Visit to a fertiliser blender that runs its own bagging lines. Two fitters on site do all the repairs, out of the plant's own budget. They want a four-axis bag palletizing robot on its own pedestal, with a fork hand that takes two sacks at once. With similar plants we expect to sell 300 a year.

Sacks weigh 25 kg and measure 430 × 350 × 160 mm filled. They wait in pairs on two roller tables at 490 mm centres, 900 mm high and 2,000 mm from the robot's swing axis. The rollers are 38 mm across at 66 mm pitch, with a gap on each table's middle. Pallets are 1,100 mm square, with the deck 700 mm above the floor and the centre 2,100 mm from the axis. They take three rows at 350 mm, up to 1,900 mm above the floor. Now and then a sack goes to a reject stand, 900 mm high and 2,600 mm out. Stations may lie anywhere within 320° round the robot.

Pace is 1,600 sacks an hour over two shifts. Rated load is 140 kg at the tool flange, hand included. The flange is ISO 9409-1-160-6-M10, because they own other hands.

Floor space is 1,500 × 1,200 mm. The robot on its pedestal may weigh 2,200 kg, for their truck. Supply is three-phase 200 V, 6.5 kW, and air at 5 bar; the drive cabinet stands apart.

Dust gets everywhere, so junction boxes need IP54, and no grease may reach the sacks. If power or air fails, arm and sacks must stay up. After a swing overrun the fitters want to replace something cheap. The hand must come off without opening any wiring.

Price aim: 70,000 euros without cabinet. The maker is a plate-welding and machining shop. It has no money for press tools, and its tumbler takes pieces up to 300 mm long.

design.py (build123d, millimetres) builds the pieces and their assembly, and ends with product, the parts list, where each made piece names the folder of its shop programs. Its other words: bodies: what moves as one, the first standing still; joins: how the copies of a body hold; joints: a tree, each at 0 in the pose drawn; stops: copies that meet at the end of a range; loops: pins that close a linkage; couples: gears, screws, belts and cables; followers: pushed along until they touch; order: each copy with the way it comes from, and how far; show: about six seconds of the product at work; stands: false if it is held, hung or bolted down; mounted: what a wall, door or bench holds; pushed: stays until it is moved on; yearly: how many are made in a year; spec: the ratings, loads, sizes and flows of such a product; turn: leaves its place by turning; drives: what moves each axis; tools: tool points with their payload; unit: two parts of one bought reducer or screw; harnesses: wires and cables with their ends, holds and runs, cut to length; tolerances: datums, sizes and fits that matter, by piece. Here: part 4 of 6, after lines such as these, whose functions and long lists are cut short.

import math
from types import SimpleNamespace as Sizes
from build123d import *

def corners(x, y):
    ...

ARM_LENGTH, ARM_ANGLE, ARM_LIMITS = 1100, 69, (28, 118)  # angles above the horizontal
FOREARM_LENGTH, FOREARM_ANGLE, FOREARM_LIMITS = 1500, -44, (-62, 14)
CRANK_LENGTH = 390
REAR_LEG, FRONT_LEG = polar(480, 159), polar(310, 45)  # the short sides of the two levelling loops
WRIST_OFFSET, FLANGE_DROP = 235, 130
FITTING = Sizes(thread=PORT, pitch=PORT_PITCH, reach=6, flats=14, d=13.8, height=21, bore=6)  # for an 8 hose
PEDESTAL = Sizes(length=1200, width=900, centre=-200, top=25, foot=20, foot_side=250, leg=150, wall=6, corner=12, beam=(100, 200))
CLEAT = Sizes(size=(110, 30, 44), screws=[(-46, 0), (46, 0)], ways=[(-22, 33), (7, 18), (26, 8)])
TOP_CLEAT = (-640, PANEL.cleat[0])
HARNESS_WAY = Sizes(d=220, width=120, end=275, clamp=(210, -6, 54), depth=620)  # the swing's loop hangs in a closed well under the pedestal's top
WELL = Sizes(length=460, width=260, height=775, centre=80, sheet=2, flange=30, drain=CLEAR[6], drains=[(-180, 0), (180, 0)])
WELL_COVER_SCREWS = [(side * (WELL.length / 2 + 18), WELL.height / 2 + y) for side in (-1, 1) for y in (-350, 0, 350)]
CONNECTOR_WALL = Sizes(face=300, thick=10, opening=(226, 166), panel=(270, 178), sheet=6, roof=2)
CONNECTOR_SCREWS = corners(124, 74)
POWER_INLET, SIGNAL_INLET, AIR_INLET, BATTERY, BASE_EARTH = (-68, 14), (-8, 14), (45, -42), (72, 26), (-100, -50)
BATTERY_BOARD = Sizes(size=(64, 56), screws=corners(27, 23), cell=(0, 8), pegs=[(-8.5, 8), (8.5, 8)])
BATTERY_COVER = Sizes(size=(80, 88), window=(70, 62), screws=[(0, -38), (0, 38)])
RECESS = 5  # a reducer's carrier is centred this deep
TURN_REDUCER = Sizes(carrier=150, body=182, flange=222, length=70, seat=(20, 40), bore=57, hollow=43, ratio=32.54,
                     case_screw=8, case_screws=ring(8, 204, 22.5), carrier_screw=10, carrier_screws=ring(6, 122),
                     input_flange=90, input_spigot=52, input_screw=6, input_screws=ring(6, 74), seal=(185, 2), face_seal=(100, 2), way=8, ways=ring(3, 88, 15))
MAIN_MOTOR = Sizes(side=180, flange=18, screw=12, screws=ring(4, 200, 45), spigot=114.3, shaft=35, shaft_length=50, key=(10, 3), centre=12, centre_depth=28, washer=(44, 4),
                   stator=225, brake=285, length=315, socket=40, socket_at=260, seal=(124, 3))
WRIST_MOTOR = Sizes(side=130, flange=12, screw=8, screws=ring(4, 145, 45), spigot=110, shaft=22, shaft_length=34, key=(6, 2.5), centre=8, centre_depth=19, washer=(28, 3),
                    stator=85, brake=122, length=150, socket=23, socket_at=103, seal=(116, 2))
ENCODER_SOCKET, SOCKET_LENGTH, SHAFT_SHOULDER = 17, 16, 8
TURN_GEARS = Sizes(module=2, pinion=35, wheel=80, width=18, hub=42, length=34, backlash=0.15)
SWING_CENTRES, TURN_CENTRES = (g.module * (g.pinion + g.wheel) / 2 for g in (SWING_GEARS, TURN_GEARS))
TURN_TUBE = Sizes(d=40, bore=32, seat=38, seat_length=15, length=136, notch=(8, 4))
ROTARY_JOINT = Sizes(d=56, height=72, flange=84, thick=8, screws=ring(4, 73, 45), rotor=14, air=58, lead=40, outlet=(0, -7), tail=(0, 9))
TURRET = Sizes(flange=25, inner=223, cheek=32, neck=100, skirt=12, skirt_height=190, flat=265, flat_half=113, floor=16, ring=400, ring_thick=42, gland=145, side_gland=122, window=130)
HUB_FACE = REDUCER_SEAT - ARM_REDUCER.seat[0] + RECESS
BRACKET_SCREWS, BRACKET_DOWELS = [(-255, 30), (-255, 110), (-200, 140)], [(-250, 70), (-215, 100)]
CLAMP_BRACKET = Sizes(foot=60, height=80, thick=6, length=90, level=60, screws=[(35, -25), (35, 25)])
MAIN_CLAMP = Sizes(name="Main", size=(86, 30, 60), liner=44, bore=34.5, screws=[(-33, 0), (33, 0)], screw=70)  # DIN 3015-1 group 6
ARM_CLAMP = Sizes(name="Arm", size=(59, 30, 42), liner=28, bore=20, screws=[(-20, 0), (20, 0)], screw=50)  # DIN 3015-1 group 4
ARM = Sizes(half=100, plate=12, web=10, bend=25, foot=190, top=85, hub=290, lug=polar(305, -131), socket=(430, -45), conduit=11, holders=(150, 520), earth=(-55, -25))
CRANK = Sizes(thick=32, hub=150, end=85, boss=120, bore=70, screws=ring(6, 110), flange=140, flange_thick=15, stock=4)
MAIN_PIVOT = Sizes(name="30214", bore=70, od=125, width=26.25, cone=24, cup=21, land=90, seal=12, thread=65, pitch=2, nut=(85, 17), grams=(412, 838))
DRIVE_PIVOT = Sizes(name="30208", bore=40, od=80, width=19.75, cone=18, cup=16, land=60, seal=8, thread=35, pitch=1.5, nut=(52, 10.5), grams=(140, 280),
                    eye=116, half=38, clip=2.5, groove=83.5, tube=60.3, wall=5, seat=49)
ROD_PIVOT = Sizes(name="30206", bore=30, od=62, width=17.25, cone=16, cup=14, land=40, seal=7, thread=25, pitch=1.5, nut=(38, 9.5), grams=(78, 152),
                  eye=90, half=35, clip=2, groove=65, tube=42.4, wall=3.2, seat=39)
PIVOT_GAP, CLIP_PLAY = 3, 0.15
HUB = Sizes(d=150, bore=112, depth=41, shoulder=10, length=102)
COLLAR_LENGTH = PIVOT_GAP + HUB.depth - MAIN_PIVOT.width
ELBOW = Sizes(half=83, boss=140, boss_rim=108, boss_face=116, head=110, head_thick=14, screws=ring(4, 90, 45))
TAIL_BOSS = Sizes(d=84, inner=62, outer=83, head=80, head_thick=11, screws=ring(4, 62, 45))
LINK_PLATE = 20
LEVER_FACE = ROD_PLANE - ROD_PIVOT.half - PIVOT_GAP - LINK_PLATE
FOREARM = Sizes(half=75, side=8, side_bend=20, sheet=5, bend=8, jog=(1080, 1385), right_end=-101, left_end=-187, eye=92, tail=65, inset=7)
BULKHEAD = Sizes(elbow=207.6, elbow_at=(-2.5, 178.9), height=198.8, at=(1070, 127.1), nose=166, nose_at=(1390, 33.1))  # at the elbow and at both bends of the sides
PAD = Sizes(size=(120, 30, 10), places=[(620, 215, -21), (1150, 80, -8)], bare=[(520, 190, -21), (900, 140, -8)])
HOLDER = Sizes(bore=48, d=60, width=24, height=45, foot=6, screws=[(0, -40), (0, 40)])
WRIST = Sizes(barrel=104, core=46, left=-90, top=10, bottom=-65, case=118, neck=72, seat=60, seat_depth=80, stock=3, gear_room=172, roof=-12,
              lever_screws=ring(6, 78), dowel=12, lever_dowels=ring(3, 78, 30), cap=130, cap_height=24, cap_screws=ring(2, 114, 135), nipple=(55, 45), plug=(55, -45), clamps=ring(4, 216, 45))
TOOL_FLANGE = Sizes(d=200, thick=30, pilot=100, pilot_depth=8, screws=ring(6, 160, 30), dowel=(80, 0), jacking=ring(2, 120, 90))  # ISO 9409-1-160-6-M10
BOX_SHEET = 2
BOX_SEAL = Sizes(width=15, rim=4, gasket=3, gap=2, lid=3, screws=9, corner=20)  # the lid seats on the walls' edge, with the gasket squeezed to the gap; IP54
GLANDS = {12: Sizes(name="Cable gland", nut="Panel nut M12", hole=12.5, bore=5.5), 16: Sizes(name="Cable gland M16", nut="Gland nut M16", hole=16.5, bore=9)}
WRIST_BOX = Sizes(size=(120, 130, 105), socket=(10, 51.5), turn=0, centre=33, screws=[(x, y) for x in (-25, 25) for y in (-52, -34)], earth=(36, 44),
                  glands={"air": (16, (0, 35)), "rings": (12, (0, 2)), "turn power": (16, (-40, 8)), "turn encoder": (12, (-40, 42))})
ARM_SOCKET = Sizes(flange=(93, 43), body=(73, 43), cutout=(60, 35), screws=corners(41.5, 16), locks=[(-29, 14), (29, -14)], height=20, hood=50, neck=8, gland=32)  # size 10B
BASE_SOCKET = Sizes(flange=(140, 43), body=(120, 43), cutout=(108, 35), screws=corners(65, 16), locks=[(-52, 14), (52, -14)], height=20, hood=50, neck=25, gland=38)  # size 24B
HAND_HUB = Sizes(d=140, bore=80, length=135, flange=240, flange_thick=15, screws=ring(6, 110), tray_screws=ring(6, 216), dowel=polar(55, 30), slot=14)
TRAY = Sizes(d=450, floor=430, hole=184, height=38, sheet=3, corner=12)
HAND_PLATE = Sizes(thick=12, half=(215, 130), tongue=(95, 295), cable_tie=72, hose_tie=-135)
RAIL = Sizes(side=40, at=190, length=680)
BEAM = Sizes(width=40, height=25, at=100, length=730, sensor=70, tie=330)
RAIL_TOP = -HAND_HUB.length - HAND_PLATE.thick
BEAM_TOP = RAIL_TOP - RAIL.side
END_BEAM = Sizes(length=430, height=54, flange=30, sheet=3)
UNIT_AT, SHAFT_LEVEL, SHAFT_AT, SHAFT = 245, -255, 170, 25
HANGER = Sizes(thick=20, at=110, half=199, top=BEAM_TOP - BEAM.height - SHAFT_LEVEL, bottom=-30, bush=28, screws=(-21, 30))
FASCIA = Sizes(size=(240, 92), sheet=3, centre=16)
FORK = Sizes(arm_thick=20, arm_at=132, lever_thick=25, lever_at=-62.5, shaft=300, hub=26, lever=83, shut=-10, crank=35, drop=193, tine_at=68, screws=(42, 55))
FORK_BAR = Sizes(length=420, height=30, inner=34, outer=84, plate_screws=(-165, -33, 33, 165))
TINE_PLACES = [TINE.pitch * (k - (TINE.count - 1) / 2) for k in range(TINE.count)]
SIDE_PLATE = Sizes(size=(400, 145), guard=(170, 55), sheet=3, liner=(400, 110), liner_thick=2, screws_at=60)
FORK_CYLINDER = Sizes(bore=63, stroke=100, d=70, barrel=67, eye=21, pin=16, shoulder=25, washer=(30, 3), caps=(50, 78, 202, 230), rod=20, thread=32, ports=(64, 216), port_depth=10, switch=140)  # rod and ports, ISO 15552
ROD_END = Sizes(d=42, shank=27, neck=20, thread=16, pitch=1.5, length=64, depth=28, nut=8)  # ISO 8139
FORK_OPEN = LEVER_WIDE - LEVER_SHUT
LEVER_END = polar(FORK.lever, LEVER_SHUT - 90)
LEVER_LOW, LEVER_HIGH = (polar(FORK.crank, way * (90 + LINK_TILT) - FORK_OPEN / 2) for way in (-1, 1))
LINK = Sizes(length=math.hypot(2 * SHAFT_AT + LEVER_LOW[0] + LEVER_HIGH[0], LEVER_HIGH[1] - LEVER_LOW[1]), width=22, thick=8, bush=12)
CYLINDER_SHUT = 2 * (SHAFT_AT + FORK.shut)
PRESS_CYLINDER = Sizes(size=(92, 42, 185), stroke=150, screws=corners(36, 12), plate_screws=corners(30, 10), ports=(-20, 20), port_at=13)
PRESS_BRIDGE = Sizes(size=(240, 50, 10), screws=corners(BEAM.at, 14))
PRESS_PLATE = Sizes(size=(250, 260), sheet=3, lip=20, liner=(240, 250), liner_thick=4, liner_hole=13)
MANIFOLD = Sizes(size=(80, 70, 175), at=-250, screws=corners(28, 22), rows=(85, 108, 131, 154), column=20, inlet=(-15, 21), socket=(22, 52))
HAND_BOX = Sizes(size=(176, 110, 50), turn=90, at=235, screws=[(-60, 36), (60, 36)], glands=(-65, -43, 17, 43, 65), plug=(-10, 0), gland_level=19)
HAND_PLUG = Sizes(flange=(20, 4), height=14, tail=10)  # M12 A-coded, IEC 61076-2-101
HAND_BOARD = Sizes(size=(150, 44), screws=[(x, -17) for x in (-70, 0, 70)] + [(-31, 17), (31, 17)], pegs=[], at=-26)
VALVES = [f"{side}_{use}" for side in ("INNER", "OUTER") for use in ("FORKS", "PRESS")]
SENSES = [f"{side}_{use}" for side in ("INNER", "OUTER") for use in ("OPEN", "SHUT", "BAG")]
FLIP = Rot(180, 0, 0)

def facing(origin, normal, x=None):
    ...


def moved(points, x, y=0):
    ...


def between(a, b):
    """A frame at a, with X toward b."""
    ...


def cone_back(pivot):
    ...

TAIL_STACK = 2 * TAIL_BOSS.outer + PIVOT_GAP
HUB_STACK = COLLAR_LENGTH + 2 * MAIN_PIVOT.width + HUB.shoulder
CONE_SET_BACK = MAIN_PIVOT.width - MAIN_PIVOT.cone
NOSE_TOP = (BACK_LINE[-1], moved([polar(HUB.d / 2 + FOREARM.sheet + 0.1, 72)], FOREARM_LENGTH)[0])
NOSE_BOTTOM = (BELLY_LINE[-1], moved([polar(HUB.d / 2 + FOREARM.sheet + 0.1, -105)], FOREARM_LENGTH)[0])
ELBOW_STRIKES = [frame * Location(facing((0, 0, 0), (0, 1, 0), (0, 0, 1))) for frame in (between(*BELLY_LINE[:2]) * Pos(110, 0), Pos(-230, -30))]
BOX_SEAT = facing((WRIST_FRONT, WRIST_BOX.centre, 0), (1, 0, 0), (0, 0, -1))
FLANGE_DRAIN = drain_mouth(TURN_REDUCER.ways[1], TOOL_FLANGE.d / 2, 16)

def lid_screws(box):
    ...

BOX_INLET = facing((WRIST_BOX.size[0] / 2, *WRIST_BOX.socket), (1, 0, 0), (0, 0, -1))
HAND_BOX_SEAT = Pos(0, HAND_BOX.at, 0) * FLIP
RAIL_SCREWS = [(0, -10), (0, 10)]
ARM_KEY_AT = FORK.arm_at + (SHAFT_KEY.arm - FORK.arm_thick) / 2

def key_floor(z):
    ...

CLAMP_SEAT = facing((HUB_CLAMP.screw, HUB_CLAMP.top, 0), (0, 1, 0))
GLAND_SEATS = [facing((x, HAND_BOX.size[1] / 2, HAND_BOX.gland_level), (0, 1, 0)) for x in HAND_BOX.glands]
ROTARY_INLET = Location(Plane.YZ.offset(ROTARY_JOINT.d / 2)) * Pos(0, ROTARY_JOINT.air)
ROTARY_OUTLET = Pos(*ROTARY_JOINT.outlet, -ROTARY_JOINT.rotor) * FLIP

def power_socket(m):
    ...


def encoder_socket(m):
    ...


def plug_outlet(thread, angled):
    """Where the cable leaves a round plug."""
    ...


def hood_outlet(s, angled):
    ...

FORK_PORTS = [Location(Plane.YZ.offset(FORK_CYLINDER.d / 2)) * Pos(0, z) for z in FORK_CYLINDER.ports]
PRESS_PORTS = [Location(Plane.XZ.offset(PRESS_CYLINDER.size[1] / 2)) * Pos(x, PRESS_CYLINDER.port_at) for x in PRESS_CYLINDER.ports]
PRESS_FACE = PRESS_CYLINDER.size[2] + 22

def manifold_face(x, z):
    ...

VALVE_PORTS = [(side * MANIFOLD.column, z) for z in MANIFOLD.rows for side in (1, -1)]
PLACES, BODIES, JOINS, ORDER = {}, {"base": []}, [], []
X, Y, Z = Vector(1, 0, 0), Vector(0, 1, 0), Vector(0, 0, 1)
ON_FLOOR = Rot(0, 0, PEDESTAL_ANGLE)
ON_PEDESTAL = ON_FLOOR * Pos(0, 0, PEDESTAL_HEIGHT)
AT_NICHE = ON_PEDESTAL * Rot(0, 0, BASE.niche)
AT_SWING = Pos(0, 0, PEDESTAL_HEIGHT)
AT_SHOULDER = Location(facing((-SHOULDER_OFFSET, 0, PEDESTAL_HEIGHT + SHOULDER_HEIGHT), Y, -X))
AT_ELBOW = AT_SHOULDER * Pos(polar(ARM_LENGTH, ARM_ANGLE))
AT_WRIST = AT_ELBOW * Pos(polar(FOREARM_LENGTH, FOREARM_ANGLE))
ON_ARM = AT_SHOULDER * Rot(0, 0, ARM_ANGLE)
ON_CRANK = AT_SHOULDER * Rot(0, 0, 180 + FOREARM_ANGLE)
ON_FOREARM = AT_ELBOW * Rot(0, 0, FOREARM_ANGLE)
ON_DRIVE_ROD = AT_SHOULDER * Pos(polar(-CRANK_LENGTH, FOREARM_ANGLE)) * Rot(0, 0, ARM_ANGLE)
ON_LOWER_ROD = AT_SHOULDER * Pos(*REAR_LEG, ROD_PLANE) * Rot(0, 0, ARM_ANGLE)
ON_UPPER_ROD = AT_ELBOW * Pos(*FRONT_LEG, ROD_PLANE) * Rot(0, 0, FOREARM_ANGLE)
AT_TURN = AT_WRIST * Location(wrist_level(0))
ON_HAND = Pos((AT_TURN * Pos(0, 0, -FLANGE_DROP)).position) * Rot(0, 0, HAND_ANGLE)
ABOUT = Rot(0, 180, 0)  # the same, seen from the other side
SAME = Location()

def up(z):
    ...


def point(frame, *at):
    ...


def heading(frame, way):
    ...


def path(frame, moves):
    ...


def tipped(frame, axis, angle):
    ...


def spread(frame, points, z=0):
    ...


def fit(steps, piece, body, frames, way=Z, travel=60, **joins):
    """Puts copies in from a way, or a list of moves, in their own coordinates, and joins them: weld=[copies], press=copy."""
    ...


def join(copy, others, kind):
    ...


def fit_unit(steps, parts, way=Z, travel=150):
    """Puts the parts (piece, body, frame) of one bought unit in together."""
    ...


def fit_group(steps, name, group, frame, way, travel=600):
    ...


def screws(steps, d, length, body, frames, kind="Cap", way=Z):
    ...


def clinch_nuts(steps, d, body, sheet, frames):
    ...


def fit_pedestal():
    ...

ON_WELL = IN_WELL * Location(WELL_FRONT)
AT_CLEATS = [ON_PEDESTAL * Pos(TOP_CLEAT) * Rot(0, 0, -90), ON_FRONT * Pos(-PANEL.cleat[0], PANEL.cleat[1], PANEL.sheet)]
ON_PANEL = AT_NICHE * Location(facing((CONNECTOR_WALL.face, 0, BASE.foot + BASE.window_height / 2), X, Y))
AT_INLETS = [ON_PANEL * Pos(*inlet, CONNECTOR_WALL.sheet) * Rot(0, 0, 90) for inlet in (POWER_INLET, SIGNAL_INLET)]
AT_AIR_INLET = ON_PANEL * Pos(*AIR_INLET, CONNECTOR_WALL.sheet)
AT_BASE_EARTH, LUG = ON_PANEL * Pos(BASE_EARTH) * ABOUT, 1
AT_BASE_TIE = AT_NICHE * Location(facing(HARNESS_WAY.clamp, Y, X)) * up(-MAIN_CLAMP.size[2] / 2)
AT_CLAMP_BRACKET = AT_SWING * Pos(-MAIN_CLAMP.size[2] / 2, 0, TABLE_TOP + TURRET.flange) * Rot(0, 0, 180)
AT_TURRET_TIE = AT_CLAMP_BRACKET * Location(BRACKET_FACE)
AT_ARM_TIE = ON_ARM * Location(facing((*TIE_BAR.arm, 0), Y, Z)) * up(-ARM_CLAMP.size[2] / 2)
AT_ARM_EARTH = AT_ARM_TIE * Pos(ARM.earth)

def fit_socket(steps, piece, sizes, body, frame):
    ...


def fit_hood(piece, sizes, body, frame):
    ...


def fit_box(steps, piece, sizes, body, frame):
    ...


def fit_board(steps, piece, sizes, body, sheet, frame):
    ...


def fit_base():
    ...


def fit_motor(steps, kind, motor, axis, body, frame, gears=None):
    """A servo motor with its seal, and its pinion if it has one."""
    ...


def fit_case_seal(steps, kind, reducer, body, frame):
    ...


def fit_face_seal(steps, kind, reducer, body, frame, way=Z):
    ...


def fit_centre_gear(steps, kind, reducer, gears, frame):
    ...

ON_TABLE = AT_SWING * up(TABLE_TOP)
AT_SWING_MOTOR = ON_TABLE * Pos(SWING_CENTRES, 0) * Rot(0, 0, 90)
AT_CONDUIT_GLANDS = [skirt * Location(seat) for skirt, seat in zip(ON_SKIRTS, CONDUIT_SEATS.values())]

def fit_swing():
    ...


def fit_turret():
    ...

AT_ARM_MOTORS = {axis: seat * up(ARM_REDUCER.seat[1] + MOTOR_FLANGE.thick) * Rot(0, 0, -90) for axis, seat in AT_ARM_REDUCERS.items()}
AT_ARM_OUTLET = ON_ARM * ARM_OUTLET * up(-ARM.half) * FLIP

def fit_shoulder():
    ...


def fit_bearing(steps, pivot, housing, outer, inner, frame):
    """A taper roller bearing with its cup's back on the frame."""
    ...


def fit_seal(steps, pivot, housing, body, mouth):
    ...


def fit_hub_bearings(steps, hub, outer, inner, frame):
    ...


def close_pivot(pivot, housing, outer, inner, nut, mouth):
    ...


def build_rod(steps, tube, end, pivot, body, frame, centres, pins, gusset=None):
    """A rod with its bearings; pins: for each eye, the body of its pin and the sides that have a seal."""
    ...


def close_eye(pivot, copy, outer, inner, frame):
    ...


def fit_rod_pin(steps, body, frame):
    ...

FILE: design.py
def pad_frame(x, y, angle):
    """On the forearm's left face, with X along the conduit."""
    slope = (FOREARM.left_end + FOREARM.half) / (FOREARM.jog[1] - FOREARM.jog[0]) * (x > FOREARM.jog[0])
    return ON_FOREARM * Location(facing((x, y, slope * (x - FOREARM.jog[0]) - FOREARM.half), (slope, 0, -1), (1, 0, slope))) * Rot(0, 0, -angle)


AT_HOLDERS = [AT_ARM_OUTLET * Pos(x, 0) for x in ARM.holders] + [pad_frame(*pad) * up(PAD.size[2]) for pad in PAD.places]
AT_WRIST_HUB = ON_FOREARM * Pos(FOREARM_LENGTH, 0, WRIST.left - PIVOT_GAP) * FLIP


def fit_forearm():
    g, f, arm, cone = [], "forearm", "lower arm", ELBOW.half + PIVOT_GAP - COLLAR_LENGTH
    right = fit(g, "Forearm right side", f, ON_FOREARM)
    tube = fit(g, "Elbow tube", f, ON_FOREARM * up(-ELBOW.half), -Z, weld=right)
    hub = fit(g, "Pivot hub", f, AT_WRIST_HUB, weld=right)
    across = lambda x, y, z=0: ON_FOREARM * Location(facing((x, y, z), X, Y))
    inside = [fit(g, "Elbow bulkhead", f, across(*BULKHEAD.elbow_at), -Y, 200, weld=[right, tube]), fit(g, "Forearm bulkhead", f, across(*BULKHEAD.at), -Y, 200, weld=right)]
    inside.append(fit(g, "Nose bulkhead", f, across(*BULKHEAD.nose_at, (FOREARM.left_end + FOREARM.right_end) / 2), -Y, 200, weld=right))
    inside += fit(g, "Strike bar", f, [ON_FOREARM * strike * up(skin) for strike, skin in zip(ELBOW_STRIKES, (FOREARM.sheet, 0))], -X, 200, weld=right)
    strips = [fit(g, name, f, ON_FOREARM, -Z, 200, weld=right) for name in ("Forearm back", "Forearm belly")]
    strips.append(fit(g, "Nose top", f, ON_FOREARM * between(*NOSE_TOP) * Rot(90, 0, 0), -Y, 300, weld=[right, strips[0]]))
    strips.append(fit(g, "Nose bottom", f, ON_FOREARM * between(*NOSE_BOTTOM) * Rot(90, 0, 0) * up(-FOREARM.sheet), -Y, 300, weld=[right, strips[1]]))
    for bulkhead, skins in zip(inside, (strips[0], strips[:2], strips[2:])):
        join(bulkhead, skins, "weld")
    left = fit(g, "Forearm left side", f, ON_FOREARM, -Z, 200, weld=[tube, hub, *strips, *inside])  # plug welded to what lies inside the box
    for boss, side, plate_copy in (("Tail sleeve boss", SAME, right), ("Tail boss", FLIP, left)):
        fit(g, boss, f, ON_FOREARM * Pos(-CRANK_LENGTH, 0) * side * up(TAIL_BOSS.inner), weld=plate_copy)
    fit(g, "Holder pad", f, [pad_frame(*pad) for pad in PAD.places], weld=left)
    fit(g, "Holder pad", f, [ON_FOREARM * Pos(x, y, FOREARM.half) * Rot(0, 0, angle + 90) for x, y, angle in PAD.bare], weld=right)
    for side in (FLIP, SAME):
        fit_bearing(g, MAIN_PIVOT, tube, f, arm, ON_FOREARM * side * up(ELBOW.half - HUB.depth))
        fit_seal(g, MAIN_PIVOT, tube, f, ON_FOREARM * side * up(ELBOW.half) * FLIP)
        if side is FLIP:
            fit(g, "Seal collar", arm, ON_FOREARM * side * up(cone))
            fit(g, "Elbow spacer", arm, ON_FOREARM * up(HUB.depth - ELBOW.half - CONE_SET_BACK), travel=150)
    fit_hub_bearings(g, hub, f, "wrist", AT_WRIST_HUB)
    fit_group(ORDER, "forearm", g, ON_FOREARM, Y)
    shaft = ON_ARM * Pos(ARM_LENGTH, 0, -ELBOW.boss_face)
    fit(ORDER, "Elbow shaft", arm, shaft, -Z, 400)
    screws(ORDER, 6, 16, arm, spread(shaft * FLIP, ELBOW.screws, ELBOW.head_thick - 6))
    fit(ORDER, "Elbow sleeve", arm, AT_ELBOW * up(cone), travel=200)

    g, bell, frame = [], "bell crank", AT_ELBOW * up(ELBOW.boss_face + PIVOT_GAP)
    hub = fit(g, "Pivot hub", bell, frame)
    fit(g, "Bell crank", bell, AT_ELBOW * up(LEVER_FACE), travel=80, weld=hub)
    fit_hub_bearings(g, hub, bell, arm, frame)
    for leg in (FRONT_LEG, REAR_LEG):
        fit_rod_pin(g, bell, AT_ELBOW * Pos(*leg, LEVER_FACE))
    fit_group(ORDER, bell, g, frame, Z)
    close_pivot(MAIN_PIVOT, hub, bell, arm, frame * up(HUB_STACK - PIVOT_GAP), frame * up(HUB.length))


AT_TURN_MOTOR = AT_TURN * Pos(-TURN_CENTRES, 0, WRIST.top) * Rot(0, 0, -90)
ON_WRIST_BOX = AT_WRIST * Location(BOX_SEAT)
AT_WRIST_INLET = ON_WRIST_BOX * Location(BOX_INLET)
AT_WRIST_EARTH = ON_WRIST_BOX * Pos(*WRIST_BOX.earth, BOX_SHEET) * Rot(0, 0, 180)
WRIST_GLANDS = {}
AT_ROTARY_STATOR, AT_ROTARY_ROTOR = AT_TURN * up(WRIST.top), ON_HAND * up(FLANGE_DROP + WRIST.top)


def fit_wrist():
    g, h, w, r = [], [], "wrist", TURN_REDUCER
    housing = fit(g, "Wrist housing", w, AT_WRIST)
    fit(g, "Wrist shaft", w, AT_WRIST * up(WRIST.left) * FLIP, travel=120, press=housing)
    lever = AT_WRIST * up(LEVER_FACE)
    fit(g, "Dowel 12x40", w, spread(lever, WRIST.lever_dowels, -21), press=housing)
    fit(h, "Wrist lever", w, lever)
    fit_rod_pin(h, w, lever * Pos(FRONT_LEG))
    fit_group(g, "wrist lever", h, lever, Z)
    screws(g, 10, 40, w, spread(lever, WRIST.lever_screws, LINK_PLATE))
    screws(g, 16, 220, w, lever * up(LINK_PLATE))
    fit(g, "Wrist cap", w, lever * up(LINK_PLATE))
    screws(g, 4, 28, w, spread(lever, WRIST.cap_screws, LINK_PLATE + WRIST.cap_height - 4))

    h, face = [], TOOL_FLANGE.thick - RECESS
    seat = AT_TURN * up(face - FLANGE_DROP)
    fit_unit(h, [("Turn reducer case", w, seat), ("Turn reducer carrier", "hand", ON_HAND * up(face)), ("Turn reducer input", "turn input", seat)])
    fit_centre_gear(h, "Turn", r, TURN_GEARS, seat)
    fit_case_seal(h, "Turn", r, w, seat)
    fit_group(g, "turn reducer", h, seat, -Z)
    screws(g, r.case_screw, 35, w, spread(seat * up(r.seat[0]) * FLIP, r.case_screws))
    fit_face_seal(g, "Turn", r, "hand", seat, -Z)
    h = []
    flange = fit(h, "Tool flange", "hand", ON_HAND)
    fit(h, "Drain plug", "hand", ON_HAND * Location(FLANGE_DRAIN), travel=20)
    fit(h, "Turn cable tube", "hand", ON_HAND * up(face - TURN_TUBE.seat_length), press=flange)
    fit(h, "Dowel 10x24", "hand", ON_HAND * FLIP * Pos(*TOOL_FLANGE.dowel, -12), press=flange)
    fit_group(g, "tool flange", h, ON_HAND, -Z)
    screws(g, r.carrier_screw, 30, "hand", spread(ON_HAND * FLIP, r.carrier_screws, -r.carrier_screw))
    fit_seal(g, ROD_PIVOT, housing, w, AT_TURN * up(WRIST.top - 1) * FLIP)
    fit(g, "Grease nipple", w, AT_TURN * Pos(*WRIST.nipple, WRIST.top))
    fit(g, "Drain plug", w, AT_TURN * Pos(*WRIST.plug, WRIST.top))
    fit_motor(g, "Wrist", WRIST_MOTOR, "turn", w, AT_TURN_MOTOR, TURN_GEARS)
    h = []
    box = fit_box(h, "Wrist box", WRIST_BOX, w, ON_WRIST_BOX)
    clinch_nuts(h, 4, w, box, spread(AT_WRIST_INLET * up(-BOX_SHEET) * FLIP, ARM_SOCKET.screws))
    clinch_nuts(h, 5, w, box, AT_WRIST_EARTH * up(-BOX_SHEET) * FLIP)
    for use, (thread, at) in WRIST_BOX.glands.items():
        seat = ON_WRIST_BOX * Pos(at)
        WRIST_GLANDS[use] = fit(h, GLANDS[thread].name, w, seat * FLIP)
        fit(h, GLANDS[thread].nut, w, seat * up(BOX_SHEET))
    fit_socket(h, "Arm socket", ARM_SOCKET, w, AT_WRIST_INLET)
    fit_group(g, "wrist box", h, ON_WRIST_BOX, Z)
    screws(g, 6, 12, w, spread(ON_WRIST_BOX, WRIST_BOX.screws, BOX_SHEET), "Button")
    fit_group(ORDER, "wrist", g, AT_WRIST, Z)
    close_pivot(MAIN_PIVOT, "Pivot hub-1", "forearm", w, AT_WRIST_HUB * up(HUB_STACK - PIVOT_GAP), AT_WRIST_HUB * up(HUB.length))


def fit_rods():
    g, rod, tail = [], "drive rod", ON_FOREARM * Pos(-CRANK_LENGTH, 0)
    eyes = build_rod(g, "Drive rod", "Drive rod eye", DRIVE_PIVOT, rod, ON_DRIVE_ROD, ARM_LENGTH, [("crank", [SAME]), ("forearm", [SAME, FLIP])], "Drive rod gusset")
    fit(g, "Tail collar", "forearm", tail * FLIP * up(cone_back(DRIVE_PIVOT)))
    fit_group(ORDER, rod, g, ON_DRIVE_ROD, Y)
    fit(ORDER, "Tail pin", "forearm", tail * up(-TAIL_BOSS.outer), -Z, 250)
    screws(ORDER, 6, 16, "forearm", spread(tail * FLIP, TAIL_BOSS.screws, TAIL_BOSS.outer + TAIL_BOSS.head_thick - 6))
    fit(ORDER, "Tail sleeve", "forearm", tail * up(cone_back(DRIVE_PIVOT)), travel=100)
    fit(ORDER, f"Lock nut M{DRIVE_PIVOT.thread}", "forearm", tail * up(TAIL_STACK - TAIL_BOSS.outer), travel=30)
    pin = ON_CRANK * Pos(CRANK_LENGTH, 0, -HUB_FACE)
    fit(ORDER, "Crank pin", "crank", pin, -Z, 250)
    screws(ORDER, 10, 30, "crank", spread(pin * FLIP, CRANK.screws, CRANK.flange_thick))
    close_eye(DRIVE_PIVOT, eyes[0], rod, "crank", ON_DRIVE_ROD)

    g, rod = [], "upper rod"
    eyes = build_rod(g, "Upper levelling rod", "Levelling rod eye", ROD_PIVOT, rod, ON_UPPER_ROD, FOREARM_LENGTH, [("bell crank", [SAME]), ("wrist", [SAME])])
    fit_group(ORDER, rod, g, ON_UPPER_ROD, Z)
    close_eye(ROD_PIVOT, eyes[0], rod, "bell crank", ON_UPPER_ROD)
    close_eye(ROD_PIVOT, eyes[1], rod, "wrist", ON_UPPER_ROD * Pos(FOREARM_LENGTH, 0))

    g, rod = [], "lower rod"
    eyes = build_rod(g, "Lower levelling rod", "Levelling rod eye", ROD_PIVOT, rod, ON_LOWER_ROD, ARM_LENGTH, [("turret", [FLIP]), ("bell crank", [SAME])], "Levelling rod gusset")
    fit_group(ORDER, rod, g, ON_LOWER_ROD, Z)
    g, bracket = [], AT_SHOULDER * up(TURRET.inner + TURRET.cheek)
    fit(ORDER, "Dowel 10x40", "turret", spread(bracket, BRACKET_DOWELS, -22), press="Right cheek-1")
    fit(g, "Levelling bracket", "turret", bracket)
    fit_rod_pin(g, "turret", bracket * Pos(*REAR_LEG, LINK_PLATE) * FLIP)
    fit_group(ORDER, "levelling bracket", g, bracket, Z)
    screws(ORDER, 16, 50, "turret", spread(bracket, BRACKET_SCREWS, LINK_PLATE))
    close_eye(ROD_PIVOT, eyes[0], rod, "turret", ON_LOWER_ROD * FLIP)
    close_eye(ROD_PIVOT, eyes[1], rod, "bell crank", ON_LOWER_ROD * Pos(ARM_LENGTH, 0))


EYE_MIDDLE = (FORK_CYLINDER.washer[1] + FORK_CYLINDER.shoulder) / 2


def fork_unit(name, turn, opening, pressed):
    """The frames of one sack's forks, cylinder and press."""
    frame = ON_HAND * Rot(0, 0, turn) * Location(facing((UNIT_AT, 0, SHAFT_LEVEL), X, Y))
    forks = [side * Pos(SHAFT_AT, 0) * Rot(0, 0, opening) for side in (SAME, ABOUT)]
    inner, outer = FORK.lever_at - FORK.lever_thick / 2, FORK.lever_at + FORK.lever_thick / 2
    heel, toe = (point(fork, *LEVER_END)[:2] for fork in forks)
    return Sizes(name=name, frame=frame, forks=[frame * fork for fork in forks], opening=opening, pressed=pressed, stroke=round(math.dist(heel, toe) - CYLINDER_SHUT, 2),
                 link=frame * between(point(forks[0], *LEVER_LOW), point(forks[1], *LEVER_HIGH)) * up(outer),
                 pivots=[frame * Pos(*end, inner) * FLIP for end in (heel, toe)], cylinder=frame * Location(facing((*heel, inner - EYE_MIDDLE), -X, -Z)),
                 press=frame * Pos(0, BEAM_TOP - SHAFT_LEVEL) * Rot(90, 0, 0))


UNITS = [fork_unit("inner", 0, 0, 100), fork_unit("outer", 180, FORK_OPEN, 0)]
UNDER_HAND = ON_HAND * up(RAIL_TOP)
ON_MANIFOLD = UNDER_HAND * Pos(0, MANIFOLD.at) * FLIP
AT_VALVE_INLET = ON_MANIFOLD * manifold_face(*MANIFOLD.inlet)
ON_HAND_BOX = UNDER_HAND * HAND_BOX_SEAT
AT_HAND_PLUG = ON_HAND_BOX * Pos(*HAND_BOX.plug, HAND_BOX.size[2] + BOX_SEAL.lid)
HAND_GLANDS = {}
AT_BAG_SENSORS = spread(ON_HAND, [(BEAM.sensor, BEAM.at), (-BEAM.sensor, BEAM.at)], BEAM_TOP + 5)


def fit_hub(steps, piece, body, frame, way, key, key_seat):
    fit(steps, key, body, key_seat, travel=20)
    fit(steps, piece, body, frame, way, 100, clamp=next(copy for copy in BODIES[body] if copy.startswith("Fork shaft")))
    screws(steps, 8, 35, body, frame * Location(CLAMP_SEAT))


def build_fork_unit(u):
    g, bodies, link, cylinder, piston = [], [f"{u.name} fork {k}" for k in "AB"], u.name + " link", u.name + " cylinder", u.name + " piston"
    copy = fit(g, "Timing link", link, u.link * up(1.25))
    fit(g, "Link bush", link, [u.link * Pos(x, 0, 1.25) * FLIP for x in (0, LINK.length)], press=copy)
    for body, fork, way, x in zip(bodies, u.forks, (1, -1), (0, LINK.length)):
        h = []
        fit(h, "Fork shaft", body, fork * (SAME if way > 0 else FLIP))
        fit_hub(h, "Fork lever", body, fork * up(way * FORK.lever_at), -way * Z, "Lever key", fork * key_floor(way * FORK.lever_at))
        fit_group(g, body + " shaft", h, u.frame, -Z)
        fit(g, "Link screw", body, u.link * Pos(x, 0))
    h, rod_end = [], u.cylinder * up(CYLINDER_SHUT + u.stroke)
    barrel = fit_unit(h, [("Fork cylinder", cylinder, u.cylinder), ("Fork piston", piston, u.cylinder * up(u.stroke))])[0]
    fit(h, "Rod nut", piston, rod_end * up(-ROD_END.length - ROD_END.nut))
    fit(h, "Rod end", piston, rod_end)
    fit(h, "Cylinder switch", cylinder, u.cylinder * up(FORK_CYLINDER.switch) * Rot(0, 0, 180), X, snap=barrel)
    fit(h, "Cylinder fitting", cylinder, [u.cylinder * port for port in FORK_PORTS])
    for body, pivot in zip(bodies, u.pivots):
        fit(g, "Cylinder washer", body, pivot)
    fit_group(g, cylinder, h, u.frame, -Z)
    for body, pivot in zip(bodies, u.pivots):
        fit(g, "Cylinder screw", body, pivot)
    for side, name in ((SAME, " far hanger"), (ABOUT, " near hanger")):
        h, frame = [], u.frame * side * up(HANGER.at)
        fit(h, "Fork bush", "hand", spread(frame, [(-SHAFT_AT, 0), (SHAFT_AT, 0)], HANGER.thick / 2), press=fit(h, "Hanger", "hand", frame))
        fit_group(g, u.name + name, h, frame, Z)
    for body, fork in zip(bodies, u.forks):
        for side in (-1, 1):
            fit_hub(g, "Swing arm", body, fork * up(side * FORK.arm_at), side * Z, "Arm key", fork * key_floor(side * ARM_KEY_AT))
    for side in (SAME, ABOUT):
        fascia = u.frame * side * Location(facing((HANGER.half, 0, 0), X, -Z))
        fit(g, "Fascia", "hand", fascia)
        screws(g, 5, 10, "hand", spread(fascia, [(x, y) for x in (-HANGER.at, HANGER.at) for y in HANGER.screws], FASCIA.sheet), "Button")
    return g


def fit_press(steps, u):
    g, press, bridge = [], u.name + " press", u.press * FLIP
    fit_unit(g, [("Press cylinder", "hand", u.press), ("Press piston", press, u.press * up(u.pressed))])
    fit(g, "Push-in fitting", "hand", [u.press * port for port in PRESS_PORTS])
    fit(g, "Press bridge", "hand", bridge)
    screws(g, 6, 20, "hand", spread(bridge, PRESS_CYLINDER.screws, PRESS_BRIDGE.size[2]))
    fit_group(steps, press, g, bridge, Z)
    screws(steps, 6, 20, "hand", spread(bridge, PRESS_BRIDGE.screws, PRESS_BRIDGE.size[2]))
    pad = u.press * up(u.pressed + PRESS_FACE)
    g = []
    fit(g, "Press liner", press, pad * up(PRESS_PLATE.sheet), glue=fit(g, "Press plate", press, pad))
    fit_group(steps, press + " plate", g, pad, Z, 60)
    screws(steps, 6, 12, press, spread(pad, PRESS_CYLINDER.plate_screws, PRESS_PLATE.sheet), "Button")


def fit_fork(body, fork):
    g, bar = [], fork * Pos(0, -FORK.drop)
    fit(g, "Fork bar", body, bar)
    side = bar * Location(facing((FORK_BAR.inner, -FORK_BAR.height / 2 - SIDE_PLATE.screws_at, 0), -X, Z))
    copy = fit(g, "Side plate", body, side)
    screws(g, 5, 10, body, spread(side, [(x, SIDE_PLATE.screws_at) for x in FORK_BAR.plate_screws], SIDE_PLATE.sheet), "Button")
    fit(g, "Side liner", body, side * Pos(0, (SIDE_PLATE.liner[1] - SIDE_PLATE.size[1]) / 2, SIDE_PLATE.sheet), glue=copy)
    fit_group(ORDER, body, g, bar, -Y, 100)
    screws(ORDER, 6, 45, body, [bar * Location(facing((x, -FORK_BAR.height, side * FORK.arm_at), -Y)) for x in FORK.screws for side in (-1, 1)])
    fit(ORDER, "Tine", body, [bar * Pos(FORK.tine_at, 0, z) for z in TINE_PLACES], -Y)
    screws(ORDER, 6, 20, body, [bar * Location(facing((FORK_BAR.outer, -FORK_BAR.height / 2, z), X)) for z in TINE_PLACES])


def fit_hand():
    g, under = [], ON_HAND * up(-HAND_HUB.flange_thick)
    hub = fit(g, "Hand hub", "hand", ON_HAND)
    fit(g, "Drip tray", "hand", under, -Z, 200)
    screws(g, 5, 10, "hand", spread(under * FLIP, HAND_HUB.tray_screws, TRAY.sheet), "Button")
    fit(g, "Dowel 8x24", "hand", ON_HAND * up(-HAND_HUB.length) * FLIP * Pos(*HAND_HUB.dowel, -13), press=hub)
    fit_group(ORDER, "hand hub", g, ON_HAND, -Z, 200)
    screws(ORDER, 10, 30, "hand", spread(under * FLIP, TOOL_FLANGE.screws))

    g, rails = [], ON_HAND * up(RAIL_TOP - RAIL.side / 2) * Rot(90, 0, 0)
    fit(g, "Long beam", "hand", spread(ON_HAND, [(0, -BEAM.at), (0, BEAM.at)], BEAM_TOP - BEAM.height))
    for u in UNITS:
        fit_group(g, u.name + " unit", build_fork_unit(u), ON_HAND, -Z)
        screws(g, 8, 40, "hand", spread(u.press * FLIP, corners(BEAM.at, HANGER.at)))
        fit_press(g, u)
    fit(g, "Bag sensor", "hand", AT_BAG_SENSORS)
    fit(g, "Panel nut M18", "hand", [sensor * up(-5) * side for side in (SAME, up(-BEAM.height) * FLIP) for sensor in AT_BAG_SENSORS])
    fit(g, "Cross rail", "hand", [rails * Pos(side * RAIL.at, 0) for side in (-1, 1)], Y)
    h = []
    fit(h, "Hand plate", "hand", UNDER_HAND)
    fit(h, "Valve manifold", "hand", ON_MANIFOLD)
    screws(h, 6, 25, "hand", spread(ON_MANIFOLD * FLIP, MANIFOLD.screws, HAND_PLATE.thick))
    fit(h, "Push-in fitting", "hand", [ON_MANIFOLD * manifold_face(*port) for port in VALVE_PORTS])
    fit(h, "Push-in fitting", "hand", AT_VALVE_INLET)
    k = []
    box = fit_box(k, "Hand box", HAND_BOX, "hand", ON_HAND_BOX)
    HAND_GLANDS.update(zip((1, 2, 4, 5, 6), fit(k, "Cable gland", "hand", [ON_HAND_BOX * Location(seat) for seat in GLAND_SEATS])))
    fit(k, "Panel nut M12", "hand", [ON_HAND_BOX * Location(facing(seat.offset(-BOX_SHEET).origin, -Y, Z)) for seat in GLAND_SEATS], [8 * Z, 60 * X])
    fit_board(k, "Hand board", HAND_BOARD, "hand", box, ON_HAND_BOX * Pos(0, HAND_BOARD.at, BOX_SHEET))
    fit_group(h, "hand box", k, ON_HAND_BOX, Z)
    screws(h, 6, 12, "hand", spread(ON_HAND_BOX, HAND_BOX.screws, BOX_SHEET), "Button")
    fit_group(g, "hand plate", h, ON_HAND, Z)
    screws(g, 10, 70, "hand", spread(UNDER_HAND, corners(RAIL.at, BEAM.at), HAND_PLATE.thick))
    for side in (SAME, ABOUT):
        end = rails * side * up(-RAIL.length / 2 - END_BEAM.sheet)
        fit(g, "End beam", "hand", end, -Z)
        screws(g, 6, 12, "hand", spread(end * FLIP, moved(RAIL_SCREWS, -RAIL.at) + moved(RAIL_SCREWS, RAIL.at)), "Button")
    fit_group(ORDER, "hand", g, ON_HAND, -Z, 200)
    screws(ORDER, 10, 30, "hand", spread(UNDER_HAND * FLIP, HAND_HUB.screws))
    for u in UNITS:
        for k, fork in zip("AB", u.forks):
            fit_fork(f"{u.name} fork {k}", fork)


MOTORS = {"swing": (MAIN_MOTOR, AT_SWING_MOTOR, "turret", True), "shoulder": (MAIN_MOTOR, AT_ARM_MOTORS["shoulder"], "turret", False),
          "crank": (MAIN_MOTOR, AT_ARM_MOTORS["crank"], "turret", False), "turn": (WRIST_MOTOR, AT_TURN_MOTOR, "wrist", True)}
PLUGS = {}


def fit_rotary_joint():
    g = []
    fit_unit(g, [("Rotary joint stator", "wrist", AT_ROTARY_STATOR), ("Rotary joint rotor", "hand", AT_ROTARY_ROTOR)])
    fit(g, "Push-in fitting", "hand", AT_ROTARY_ROTOR * ROTARY_OUTLET)
    fit(g, "Push-in fitting", "wrist", AT_ROTARY_STATOR * ROTARY_INLET)
    fit_group(ORDER, "rotary joint", g, AT_ROTARY_STATOR, Z, 100)
    screws(ORDER, 4, 16, "wrist", spread(AT_ROTARY_STATOR, ROTARY_JOINT.screws, ROTARY_JOINT.thick))


def fit_clamp(steps, clamp, body, frame):
    for part, side, way in (("half", ABOUT, -Z), ("liner", SAME, Z), ("half", SAME, Z)):
        fit(steps, f"{clamp.name} clamp {part}", body, frame * up(clamp.size[2] / 2) * side, way, 200)
    screws(steps, 6, clamp.screw, body, spread(frame, clamp.screws, clamp.size[2]), way=[200 * Z])


def close_main_harness():
    """The base's end is wired and clamped on the panel in front of the niche, and the turret's clamp is shut on its bracket above the floor's notch."""
    g = []
    fit(g, "Clamp bracket", "turret", AT_CLAMP_BRACKET)
    fit_clamp(g, MAIN_CLAMP, "turret", AT_TURRET_TIE)
    ORDER.extend([{"group": "turret clamp", "steps": g}, {"put": ["@turret clamp"], "path": path(AT_SWING, [310 * Z, 150 * X])}])
    screws(ORDER, 8, 16, "turret", spread(AT_CLAMP_BRACKET, CLAMP_BRACKET.screws, CLAMP_BRACKET.thick), way=[350 * Z, -400 * X])
    fit_clamp(ORDER, ARM_CLAMP, "lower arm", AT_ARM_TIE)

    g = []
    fit(g, "Base tie bar", "base", AT_BASE_TIE, -X, weld=fit(g, "Connector panel", "base", ON_PANEL))
    fit_clamp(g, MAIN_CLAMP, "base", AT_BASE_TIE)
    for inlet in AT_INLETS:
        fit_socket(g, "Base socket", BASE_SOCKET, "base", inlet)
    fit(g, "Air union", "base", AT_AIR_INLET)
    fit(g, "Panel nut M16", "base", ON_PANEL * Pos(AIR_INLET) * FLIP)
    fit(g, "Earth screw", "base", AT_BASE_EARTH * up(LUG), travel=15)
    tip = tipped(ON_PANEL * Pos(0, -CONNECTOR_WALL.panel[1] / 2), X, 45)
    ORDER.extend([{"group": "connector panel", "steps": g}, {"put": ["@connector panel"], "turn": tip, "path": path(ON_PANEL, [22 * (Y + Z), 250 * Z])}])
    screws(ORDER, 6, 16, "base", spread(ON_PANEL, CONNECTOR_SCREWS, CONNECTOR_WALL.sheet))
    fit(ORDER, "Earth screw", "lower arm", AT_ARM_EARTH * up(LUG), travel=15)
    fit(ORDER, "Well cover", "base", ON_WELL)
    screws(ORDER, 5, 10, "base", spread(ON_WELL, WELL_COVER_SCREWS, WELL.sheet), "Button")


def fit_plugs_and_lids():
    fit_socket(ORDER, "Arm socket", ARM_SOCKET, "lower arm", AT_ARM_OUTLET)
    for axis, (motor, frame, body, angled) in MOTORS.items():
        for use, thread, socket in (("power", motor.socket, power_socket(motor)), ("encoder", ENCODER_SOCKET, encoder_socket(motor))):
            copy = fit(ORDER, f"{'Angled' if angled else 'Straight'} plug M{thread}", body, frame * Location(socket), travel=15)
            PLUGS[axis, use] = copy, thread, frame * Location(socket) * Location(plug_outlet(thread, angled))
    for holder, body in zip(AT_HOLDERS, ("lower arm", "lower arm", "forearm", "forearm")):
        fit(ORDER, "Conduit holder", body, holder)
        screws(ORDER, 6, 14, body, spread(holder, HOLDER.screws, HOLDER.foot))
    for inlet in AT_INLETS:
        fit_hood("Base hood", BASE_SOCKET, "base", inlet)
    fit_hood("Arm hood", ARM_SOCKET, "lower arm", AT_ARM_OUTLET)
    fit_hood("Arm hood", ARM_SOCKET, "wrist", AT_WRIST_INLET)
    fit(ORDER, "Earth screw", "wrist", AT_WRIST_EARTH * up(LUG), travel=15)
    g, cover = [], ON_PANEL * Pos(*BATTERY, CONNECTOR_WALL.sheet)
    fit_board(g, "Battery board", BATTERY_BOARD, "base", fit(g, "Battery cover", "base", cover), cover * ABOUT)
    fit_group(ORDER, "battery", g, cover, Z, 60)
    screws(ORDER, 4, 6, "base", spread(cover, BATTERY_COVER.screws, BOX_SHEET), "Button")
    for name, sizes, body, frame, way in (("Wrist", WRIST_BOX, "wrist", ON_WRIST_BOX, Z), ("Hand", HAND_BOX, "hand", ON_HAND_BOX, [15 * Z, -200 * Y])):
        lid = frame * up(sizes.size[2])
        fit(ORDER, f"{name} box gasket", body, lid * up(-BOX_SEAL.gap), way)
        g = []
        fit(g, f"{name} box lid", body, lid)
        if sizes is HAND_BOX:
            fit(g, "Hand plug", body, AT_HAND_PLUG)
            fit(g, "Gland nut M16", body, AT_HAND_PLUG * up(-BOX_SEAL.lid) * FLIP)
            g = [{"group": "hand box lid", "steps": g}, {"put": ["@hand box lid"], "path": path(lid, way)}]
        ORDER.extend(g)
        screws(ORDER, 4, 10, body, spread(lid, lid_screws(sizes), BOX_SEAL.lid), "Button")


for stage in (fit_pedestal, fit_base, fit_swing, fit_turret, fit_shoulder, fit_forearm, fit_wrist, fit_rods, fit_hand, fit_rotary_joint, close_main_harness, fit_plugs_and_lids):
    stage()

# ================================================================ Wiring
# The cabinet, which is left out, holds the breaker, four servo drives with overload trips, the 24 V supply and the safety relay.
# Rails: 200 V from each drive to its motor, 26 A for swing, shoulder and crank and 9 A for the turn, by the power cable;
#        24 V 1 A from each drive's brake output to its brake, by the power cable;
#        5 V 0.15 A from each drive to its encoder, with the data pair, by the signal cable; 3.6 V from the battery board keeps the counts;
#        24 V 0.3 A to the hand board, by the signal cable, with four valve outputs, four cylinder switch inputs and two sack sensor inputs.
# The stop buttons and the fence's gate open two contactors ahead of the drives, and the brakes close.
# The hand's twelve cores and its air cross the turn in a rotary joint. The swing twists a metre of harness that hangs free on its axis.
# Earth: the base, the lower arm and the wrist have earth screws, the turret is earthed by its three motors; screens end on the sockets' frames.
# Air: 5 bar, one valve a cylinder. With no current the valves' springs shut the forks and lift the presses; a check valve holds them if the air fails.

AXIS_NUMBERS = {"swing": 1, "shoulder": 2, "crank": 3, "turn": 4}
COLOURS = ("brown", "blue", "white", "green", "pink", "yellow", "black", "grey", "red", "violet", "orange", "turquoise")
HAND_NETS = ["+24V", "GND", *VALVES, *SENSES]
HOSE, HAND_CABLE = {"kind": "PU hose 8x6", "d": 8}, "0.14 screened robot cable"
FIRST_VALVE_FITTING, INLET_FITTING, ROTOR_FITTING, STATOR_FITTING = 5, 13, 14, 15
HEAVY_DUTY = {"by": "heavy-duty", "amps": 40}


def end(copy, by, frame, out=Z, **more):
    return {"on": copy, "at": point(frame, 0, 0), "out": heading(frame, out)} | (by if isinstance(by, dict) else {"by": by}) | more


def hold(frame, along, **how):
    return {"at": point(frame, 0, 0), "along": heading(frame, along)} | how


def through(frame, *points):
    return [point(frame, *p) for p in points]


def insert(socket, frame):
    """The crimp side of a bulkhead socket. A loom is crimped and tested on the bench; its contacts are threaded through and then clipped in here."""
    return end(socket, HEAVY_DUTY, frame * up(-14), -Z, drawn=socket, fitted_in_place=True)


def earth(k, frame):
    return end(f"Earth screw-{k}", "ring M5", frame, Y, row=heading(frame, Z), after=f"Earth screw-{k}")


def hood(copy, socket, sizes, frame):
    """The plug on a bulkhead socket: each pin goes on, under the same number, in the harness behind the socket."""
    return end(socket, HEAVY_DUTY, frame * up(sizes.height) * Location(hood_outlet(sizes, sizes is ARM_SOCKET)), drawn=copy)


def motor_ends(axis):
    number = AXIS_NUMBERS[axis]
    threaded = {} if axis == "swing" else {"fitted_in_place": True}  # the plugs' shells go over their crimped contacts once these have passed the gland
    owner = lambda part: f"Wrist motor {part}-1" if axis == "turn" else f"Main motor {part}-{number}"
    return {f"{axis} {use}": end(owner(part), f"M{PLUGS[axis, use][1]}", PLUGS[axis, use][2], drawn=PLUGS[axis, use][0]) | threaded
            for use, part in (("power", "brake"), ("encoder", "encoder"))}


def motor_cores(axis):
    k = AXIS_NUMBERS[axis]
    size, amps = ("1.5 mm2", 9) if axis == "turn" else ("10 mm2", 26)
    return [(f"U{k}", size, "red", amps), (f"V{k}", size, "white", amps), (f"W{k}", size, "black", amps), ("PE", size, "green-yellow", 0),
            (f"BRAKE{k}+", "0.5 mm2", "yellow", 1), (f"BRAKE{k}-", "0.5 mm2", "blue", 1)]


def motor_wires(axis, start, finish, first):
    """Single wires, which bear the swing's twist."""
    return [[net, f"{start}.{first + n}", f"{finish}.{1 + n}", f"{area} flex 600 V {colour}", load] for n, (net, area, colour, load) in enumerate(motor_cores(axis))]


def pinned(cores, first=1):
    return [[net, str(first + n), str(1 + n), f"{colour} {area}", load] for n, (net, area, colour, load) in enumerate(cores)]


def servo_cable(start, finish, first=1):
    return {"kind": "6x1.5 screened robot cable 600 V", "d": 10, "from": start, "to": finish, "cores": pinned(motor_cores("turn"), first)}


def cable(kind, start, finish, nets, first=(1, 1), amps=0.3):
    return {"kind": f"{len(nets)}x{kind}", "from": start, "to": finish,
            "cores": [[net, str(first[0] + n), str(first[1] + n), COLOURS[n], amps if n < 2 else 0.05] for n, net in enumerate(nets)]}


def encoder_cable(axis, start, finish, first):
    k = AXIS_NUMBERS[axis]
    return cable("0.25 screened robot cable, twisted pairs", start, finish, [f"ENC{k}_5V", f"ENC{k}_0V", f"DATA{k}+", f"DATA{k}-", f"BAT{k}", "GND"], first, 0.15)


def hose(start, finish, kind=HOSE):
    return kind | {"from": start, "to": finish}


def supply_line(name, start, way, kind, length, slack):
    """One of the three lines from the cabinet, up the pedestal to the base."""
    x, d = CLEAT.ways[way]
    y, edge = TOP_CLEAT[1] - x, PEDESTAL.centre - PEDESTAL.length / 2
    floor = ON_FLOOR * Pos(edge - 300, y, d / 2 + 1)
    return {"name": name, "ends": {"base": start, "cabinet": {"by": "open", "at": point(floor, 0, 0), "out": heading(floor, X)}},
            "holds": {f"cleat {k}": hold(cleat * Pos(x, 0, CLEAT.size[2] / 2), Y, by=f"Cable cleat-{k}") for k, cleat in enumerate(AT_CLEATS, 1)},
            "runs": [["base", length, *through(ON_PEDESTAL, *slack), "cleat 1", 570, *through(ON_PEDESTAL, (edge + 20, y, 32), (edge - 65, y, -70)),
                      "cleat 2", 735, point(ON_FLOOR, edge - 70, y, 75), "cabinet"]],
            "cables": [kind | {"d": d, "from": "cabinet", "to": "base"}]}


def main_harness():
    coded = {"keyed": "coding pins in the inserts"}
    ends = {"power": insert("Base socket-1", AT_INLETS[0]) | coded, "signal": insert("Base socket-2", AT_INLETS[1]) | coded,
            "air": end("Air union-1", "fitting", AT_AIR_INLET * up(-16), -Z),
            "battery": {"board": "Battery board-1", "ref": "J1"}, "arm": insert("Arm socket-2", AT_ARM_OUTLET),
            "earth": earth(1, AT_BASE_EARTH), "arm earth": earth(2, AT_ARM_EARTH)}
    holds = {"base": hold(AT_BASE_TIE * up(MAIN_CLAMP.size[2] / 2), Y, by="Main clamp liner-2"),
             "turret": hold(AT_TURRET_TIE * up(MAIN_CLAMP.size[2] / 2), Y, by="Main clamp liner-1"),
             "foot": hold(AT_ARM_TIE * up(ARM_CLAMP.size[2] / 2), Y, by="Arm clamp liner-1")}
    x, y, _ = HARNESS_WAY.clamp
    loop = through(AT_NICHE, (x, y, -300), (x + 20, y, -HARNESS_WAY.depth), (x / 2, y / 2, -HARNESS_WAY.depth - 125),
                   (-20, 0, -HARNESS_WAY.depth), (0, 0, -300), (0, 0, 130), (0, 0, 330))
    runs = [["power", 155, "base"], ["signal", 130, "base"], ["air", 138, "base"], ["battery", 200, "signal"], ["earth", 100, "power"], ["arm earth", 90, "foot"],
            {"via": ["base", 2070, *loop, "turret"], "cover": "braid"},
            {"via": ["turret", 675, *through(AT_SHOULDER, (-185, -330), (-110, -150)), "foot"], "cover": "braid"},
            {"via": ["foot", 365, point(ON_ARM, 350, -40, 10), "arm"], "cover": "braid"}]
    wires = [[net, f"battery.{2 * k - 1 + n}", f"signal.{6 * k - 1 + n}", f"AWG26 {colour}", 0.001] for k in AXIS_NUMBERS.values() for n, (net, colour) in enumerate(((f"BAT{k}", "red"), ("GND", "black")))]
    wires += [["PE", "power.25", "earth.1", "10 mm2 flex green-yellow"], ["PE", "power.26", "arm earth.1", "4 mm2 flex green-yellow"]]  # the frame's two earth terminals
    cables = [servo_cable("power", "arm", 19), encoder_cable("turn", "signal", "arm", (19, 7)), cable(HAND_CABLE, "signal", "arm", HAND_NETS, (25, 13)), hose("air", "arm")]
    for axis in ("swing", "shoulder", "crank"):
        ends |= motor_ends(axis)
        wires += motor_wires(axis, "power", f"{axis} power", 6 * AXIS_NUMBERS[axis] - 5)
        cables.append(encoder_cable(axis, "signal", f"{axis} encoder", (6 * AXIS_NUMBERS[axis] - 5, 1)))
    runs += [{"via": ["turret", 300, point(ON_TABLE, 15, 60, 215), "swing power"], "cover": "braid"}, ["turret", 315, point(ON_TABLE, 10, 25, 230), "swing encoder"]]
    ways = {"shoulder": [430, *through(ON_TABLE, (-140, 380, 175), (-175, 500, 225))], "crank": [740, *through(ON_TABLE, (240, -280, 150), (90, -420, 140), (-120, -510, 190))]}
    for k, (axis, seat) in enumerate(zip(ways, AT_CONDUIT_GLANDS), 1):
        holds |= {f"{axis} gland": hold(seat, Z, by=f"Conduit gland-{k}"), f"{axis} fork": hold(PLUGS[axis, "power"][2] * up(50), -Z)}
        runs += [{"via": ["turret", *([330, point(ON_TABLE, 70, -100, 160)] if axis == "crank" else [320]), f"{axis} gland"], "cover": "braid"},
                 {"via": [f"{axis} gland", *ways[axis], f"{axis} fork"], "cover": "conduit 20"},
                 {"via": [f"{axis} fork", 50, f"{axis} power"], "cover": "shrink"}, [f"{axis} fork", 110, f"{axis} encoder"]]
    return {"name": "Main", "after": "@rotary joint", "ends": ends, "holds": holds, "runs": runs, "wires": wires, "cables": cables}


def arm_harness():
    arch = through(AT_ELBOW, (-60, 70, -150), (0, 170, -155), (90, 210, -155), (195, 200, -150), (315, 145, -145), (445, 25, -135))
    sag = through(AT_WRIST, (-95, 65, -230), (0, -25, -245), (95, -30, -225), (205, 20, -150))
    return {"name": "Arm", "ends": {"arm": hood("Arm hood-1", "Arm socket-2", ARM_SOCKET, AT_ARM_OUTLET), "wrist": hood("Arm hood-2", "Arm socket-1", ARM_SOCKET, AT_WRIST_INLET)},
            "holds": {f"holder {k}": hold(frame * up(HOLDER.height), X, by=f"Conduit holder-{k}") for k, frame in enumerate(AT_HOLDERS, 1)},
            "runs": [{"via": ["arm", 106, "holder 1", 371, "holder 2", 1155, *arch, "holder 3", 538, "holder 4", 885, *sag, "wrist"], "cover": "conduit 36"}],
            "cables": [servo_cable("arm", "wrist"), encoder_cable("turn", "arm", "wrist", (7, 7)), cable(HAND_CABLE, "arm", "wrist", HAND_NETS, (13, 13)), hose("arm", "wrist")]}


def gland(copy):
    piece, number = copy.split("-")
    return hold(PLACES[piece][int(number) - 1] * up(6), Z, by=copy)


def board_end(k):
    return {"board": "Hand board-1", "ref": f"J{k}", "fitted_in_place": True}


def fitting(k, piece="Push-in fitting", sizes=FITTING):
    return end(f"{piece}-{k}", "fitting", PLACES[piece][k - 1] * up(sizes.height))


def wrist_harness():
    lead = AT_ROTARY_STATOR * Pos(ROTARY_JOINT.d / 2, 0, ROTARY_JOINT.lead)
    lengths = {"air": (92, 63), "rings": (88, 89), "turn power": (120, 230), "turn encoder": (125, 225)}
    return {"name": "Wrist", "after": "Arm hood-2",
            "ends": {"socket": insert("Arm socket-1", AT_WRIST_INLET), "rings": end("Rotary joint stator-1", "lead", lead, X), "air": fitting(STATOR_FITTING),
                     "earth": earth(3, AT_WRIST_EARTH)} | motor_ends("turn"),
            "holds": {f"{use} gland": gland(copy) for use, copy in WRIST_GLANDS.items()},
            "runs": [["earth", 75, "socket"]] + [["socket", inside, f"{use} gland", outside, use] for use, (inside, outside) in lengths.items()],
            "wires": [["PE", "socket.4", "earth.1", "1.5 mm2 flex green-yellow"]],
            "cables": [servo_cable("socket", "turn power"), encoder_cable("turn", "socket", "turn encoder", (7, 1)), cable(HAND_CABLE, "socket", "rings", HAND_NETS, (13, 1)), hose("socket", "air")]}


def hand_feeds():
    """The cable and the hose from the rotary joint's rotor, which turn with the hand. The hand comes off at a plug and a push-in fitting."""
    lead = end("Rotary joint rotor-1", "lead", AT_ROTARY_ROTOR * Pos(*ROTARY_JOINT.tail, -ROTARY_JOINT.rotor), -Z)
    tie = lambda y: hold(UNDER_HAND * Pos(0, y, -4), y * Y, tie="Hand plate-1")
    feed = cable(HAND_CABLE, "rings", "plug", HAND_NETS)
    return [{"name": "Hand cable", "ends": {"rings": lead, "plug": end("Hand plug-1", "M12 12", AT_HAND_PLUG * up(HAND_PLUG.height), exit=heading(ON_HAND, -Y))},
             "holds": {"tie": tie(HAND_PLATE.cable_tie)},
             "runs": [["rings", 340, *through(ON_HAND, (*ROTARY_JOINT.tail, 0), (*ROTARY_JOINT.tail, -110)), "tie", 190, "plug"]], "cables": [feed]},
            {"name": "Hand inlet", "after": "Arm hood-2", "ends": {"plug": end("Hand plug-1", "lead", AT_HAND_PLUG * up(-HAND_PLUG.tail), -Z), "board": board_end(3)},
             "runs": [["plug", 90, "board"]], "wires": [[net, f"plug.{pin}", f"board.{pin}", f"AWG26 {colour}", load] for net, pin, _, colour, load in feed["cores"]]},
            {"name": "Hand air", "after": "@hand", "ends": {"joint": fitting(ROTOR_FITTING), "valves": fitting(INLET_FITTING)}, "holds": {"tie": tie(HAND_PLATE.hose_tie)},
             "runs": [["joint", 395, *through(ON_HAND, (*ROTARY_JOINT.outlet, 0), (*ROTARY_JOINT.outlet, -120)), "tie", 65, "valves"]], "cables": [hose("joint", "valves")]}]


def hand_lead(name, k, unit, nets, *way, **holds):
    return {"name": name, "after": "Arm hood-2", "ends": {"board": board_end(k), "unit": unit}, "holds": {"gland": gland(HAND_GLANDS[k])} | holds,
            "runs": [["board", 65, "gland", *way, "unit"]], "cables": [cable("0.34 robot cable", "board", "unit", nets)]}
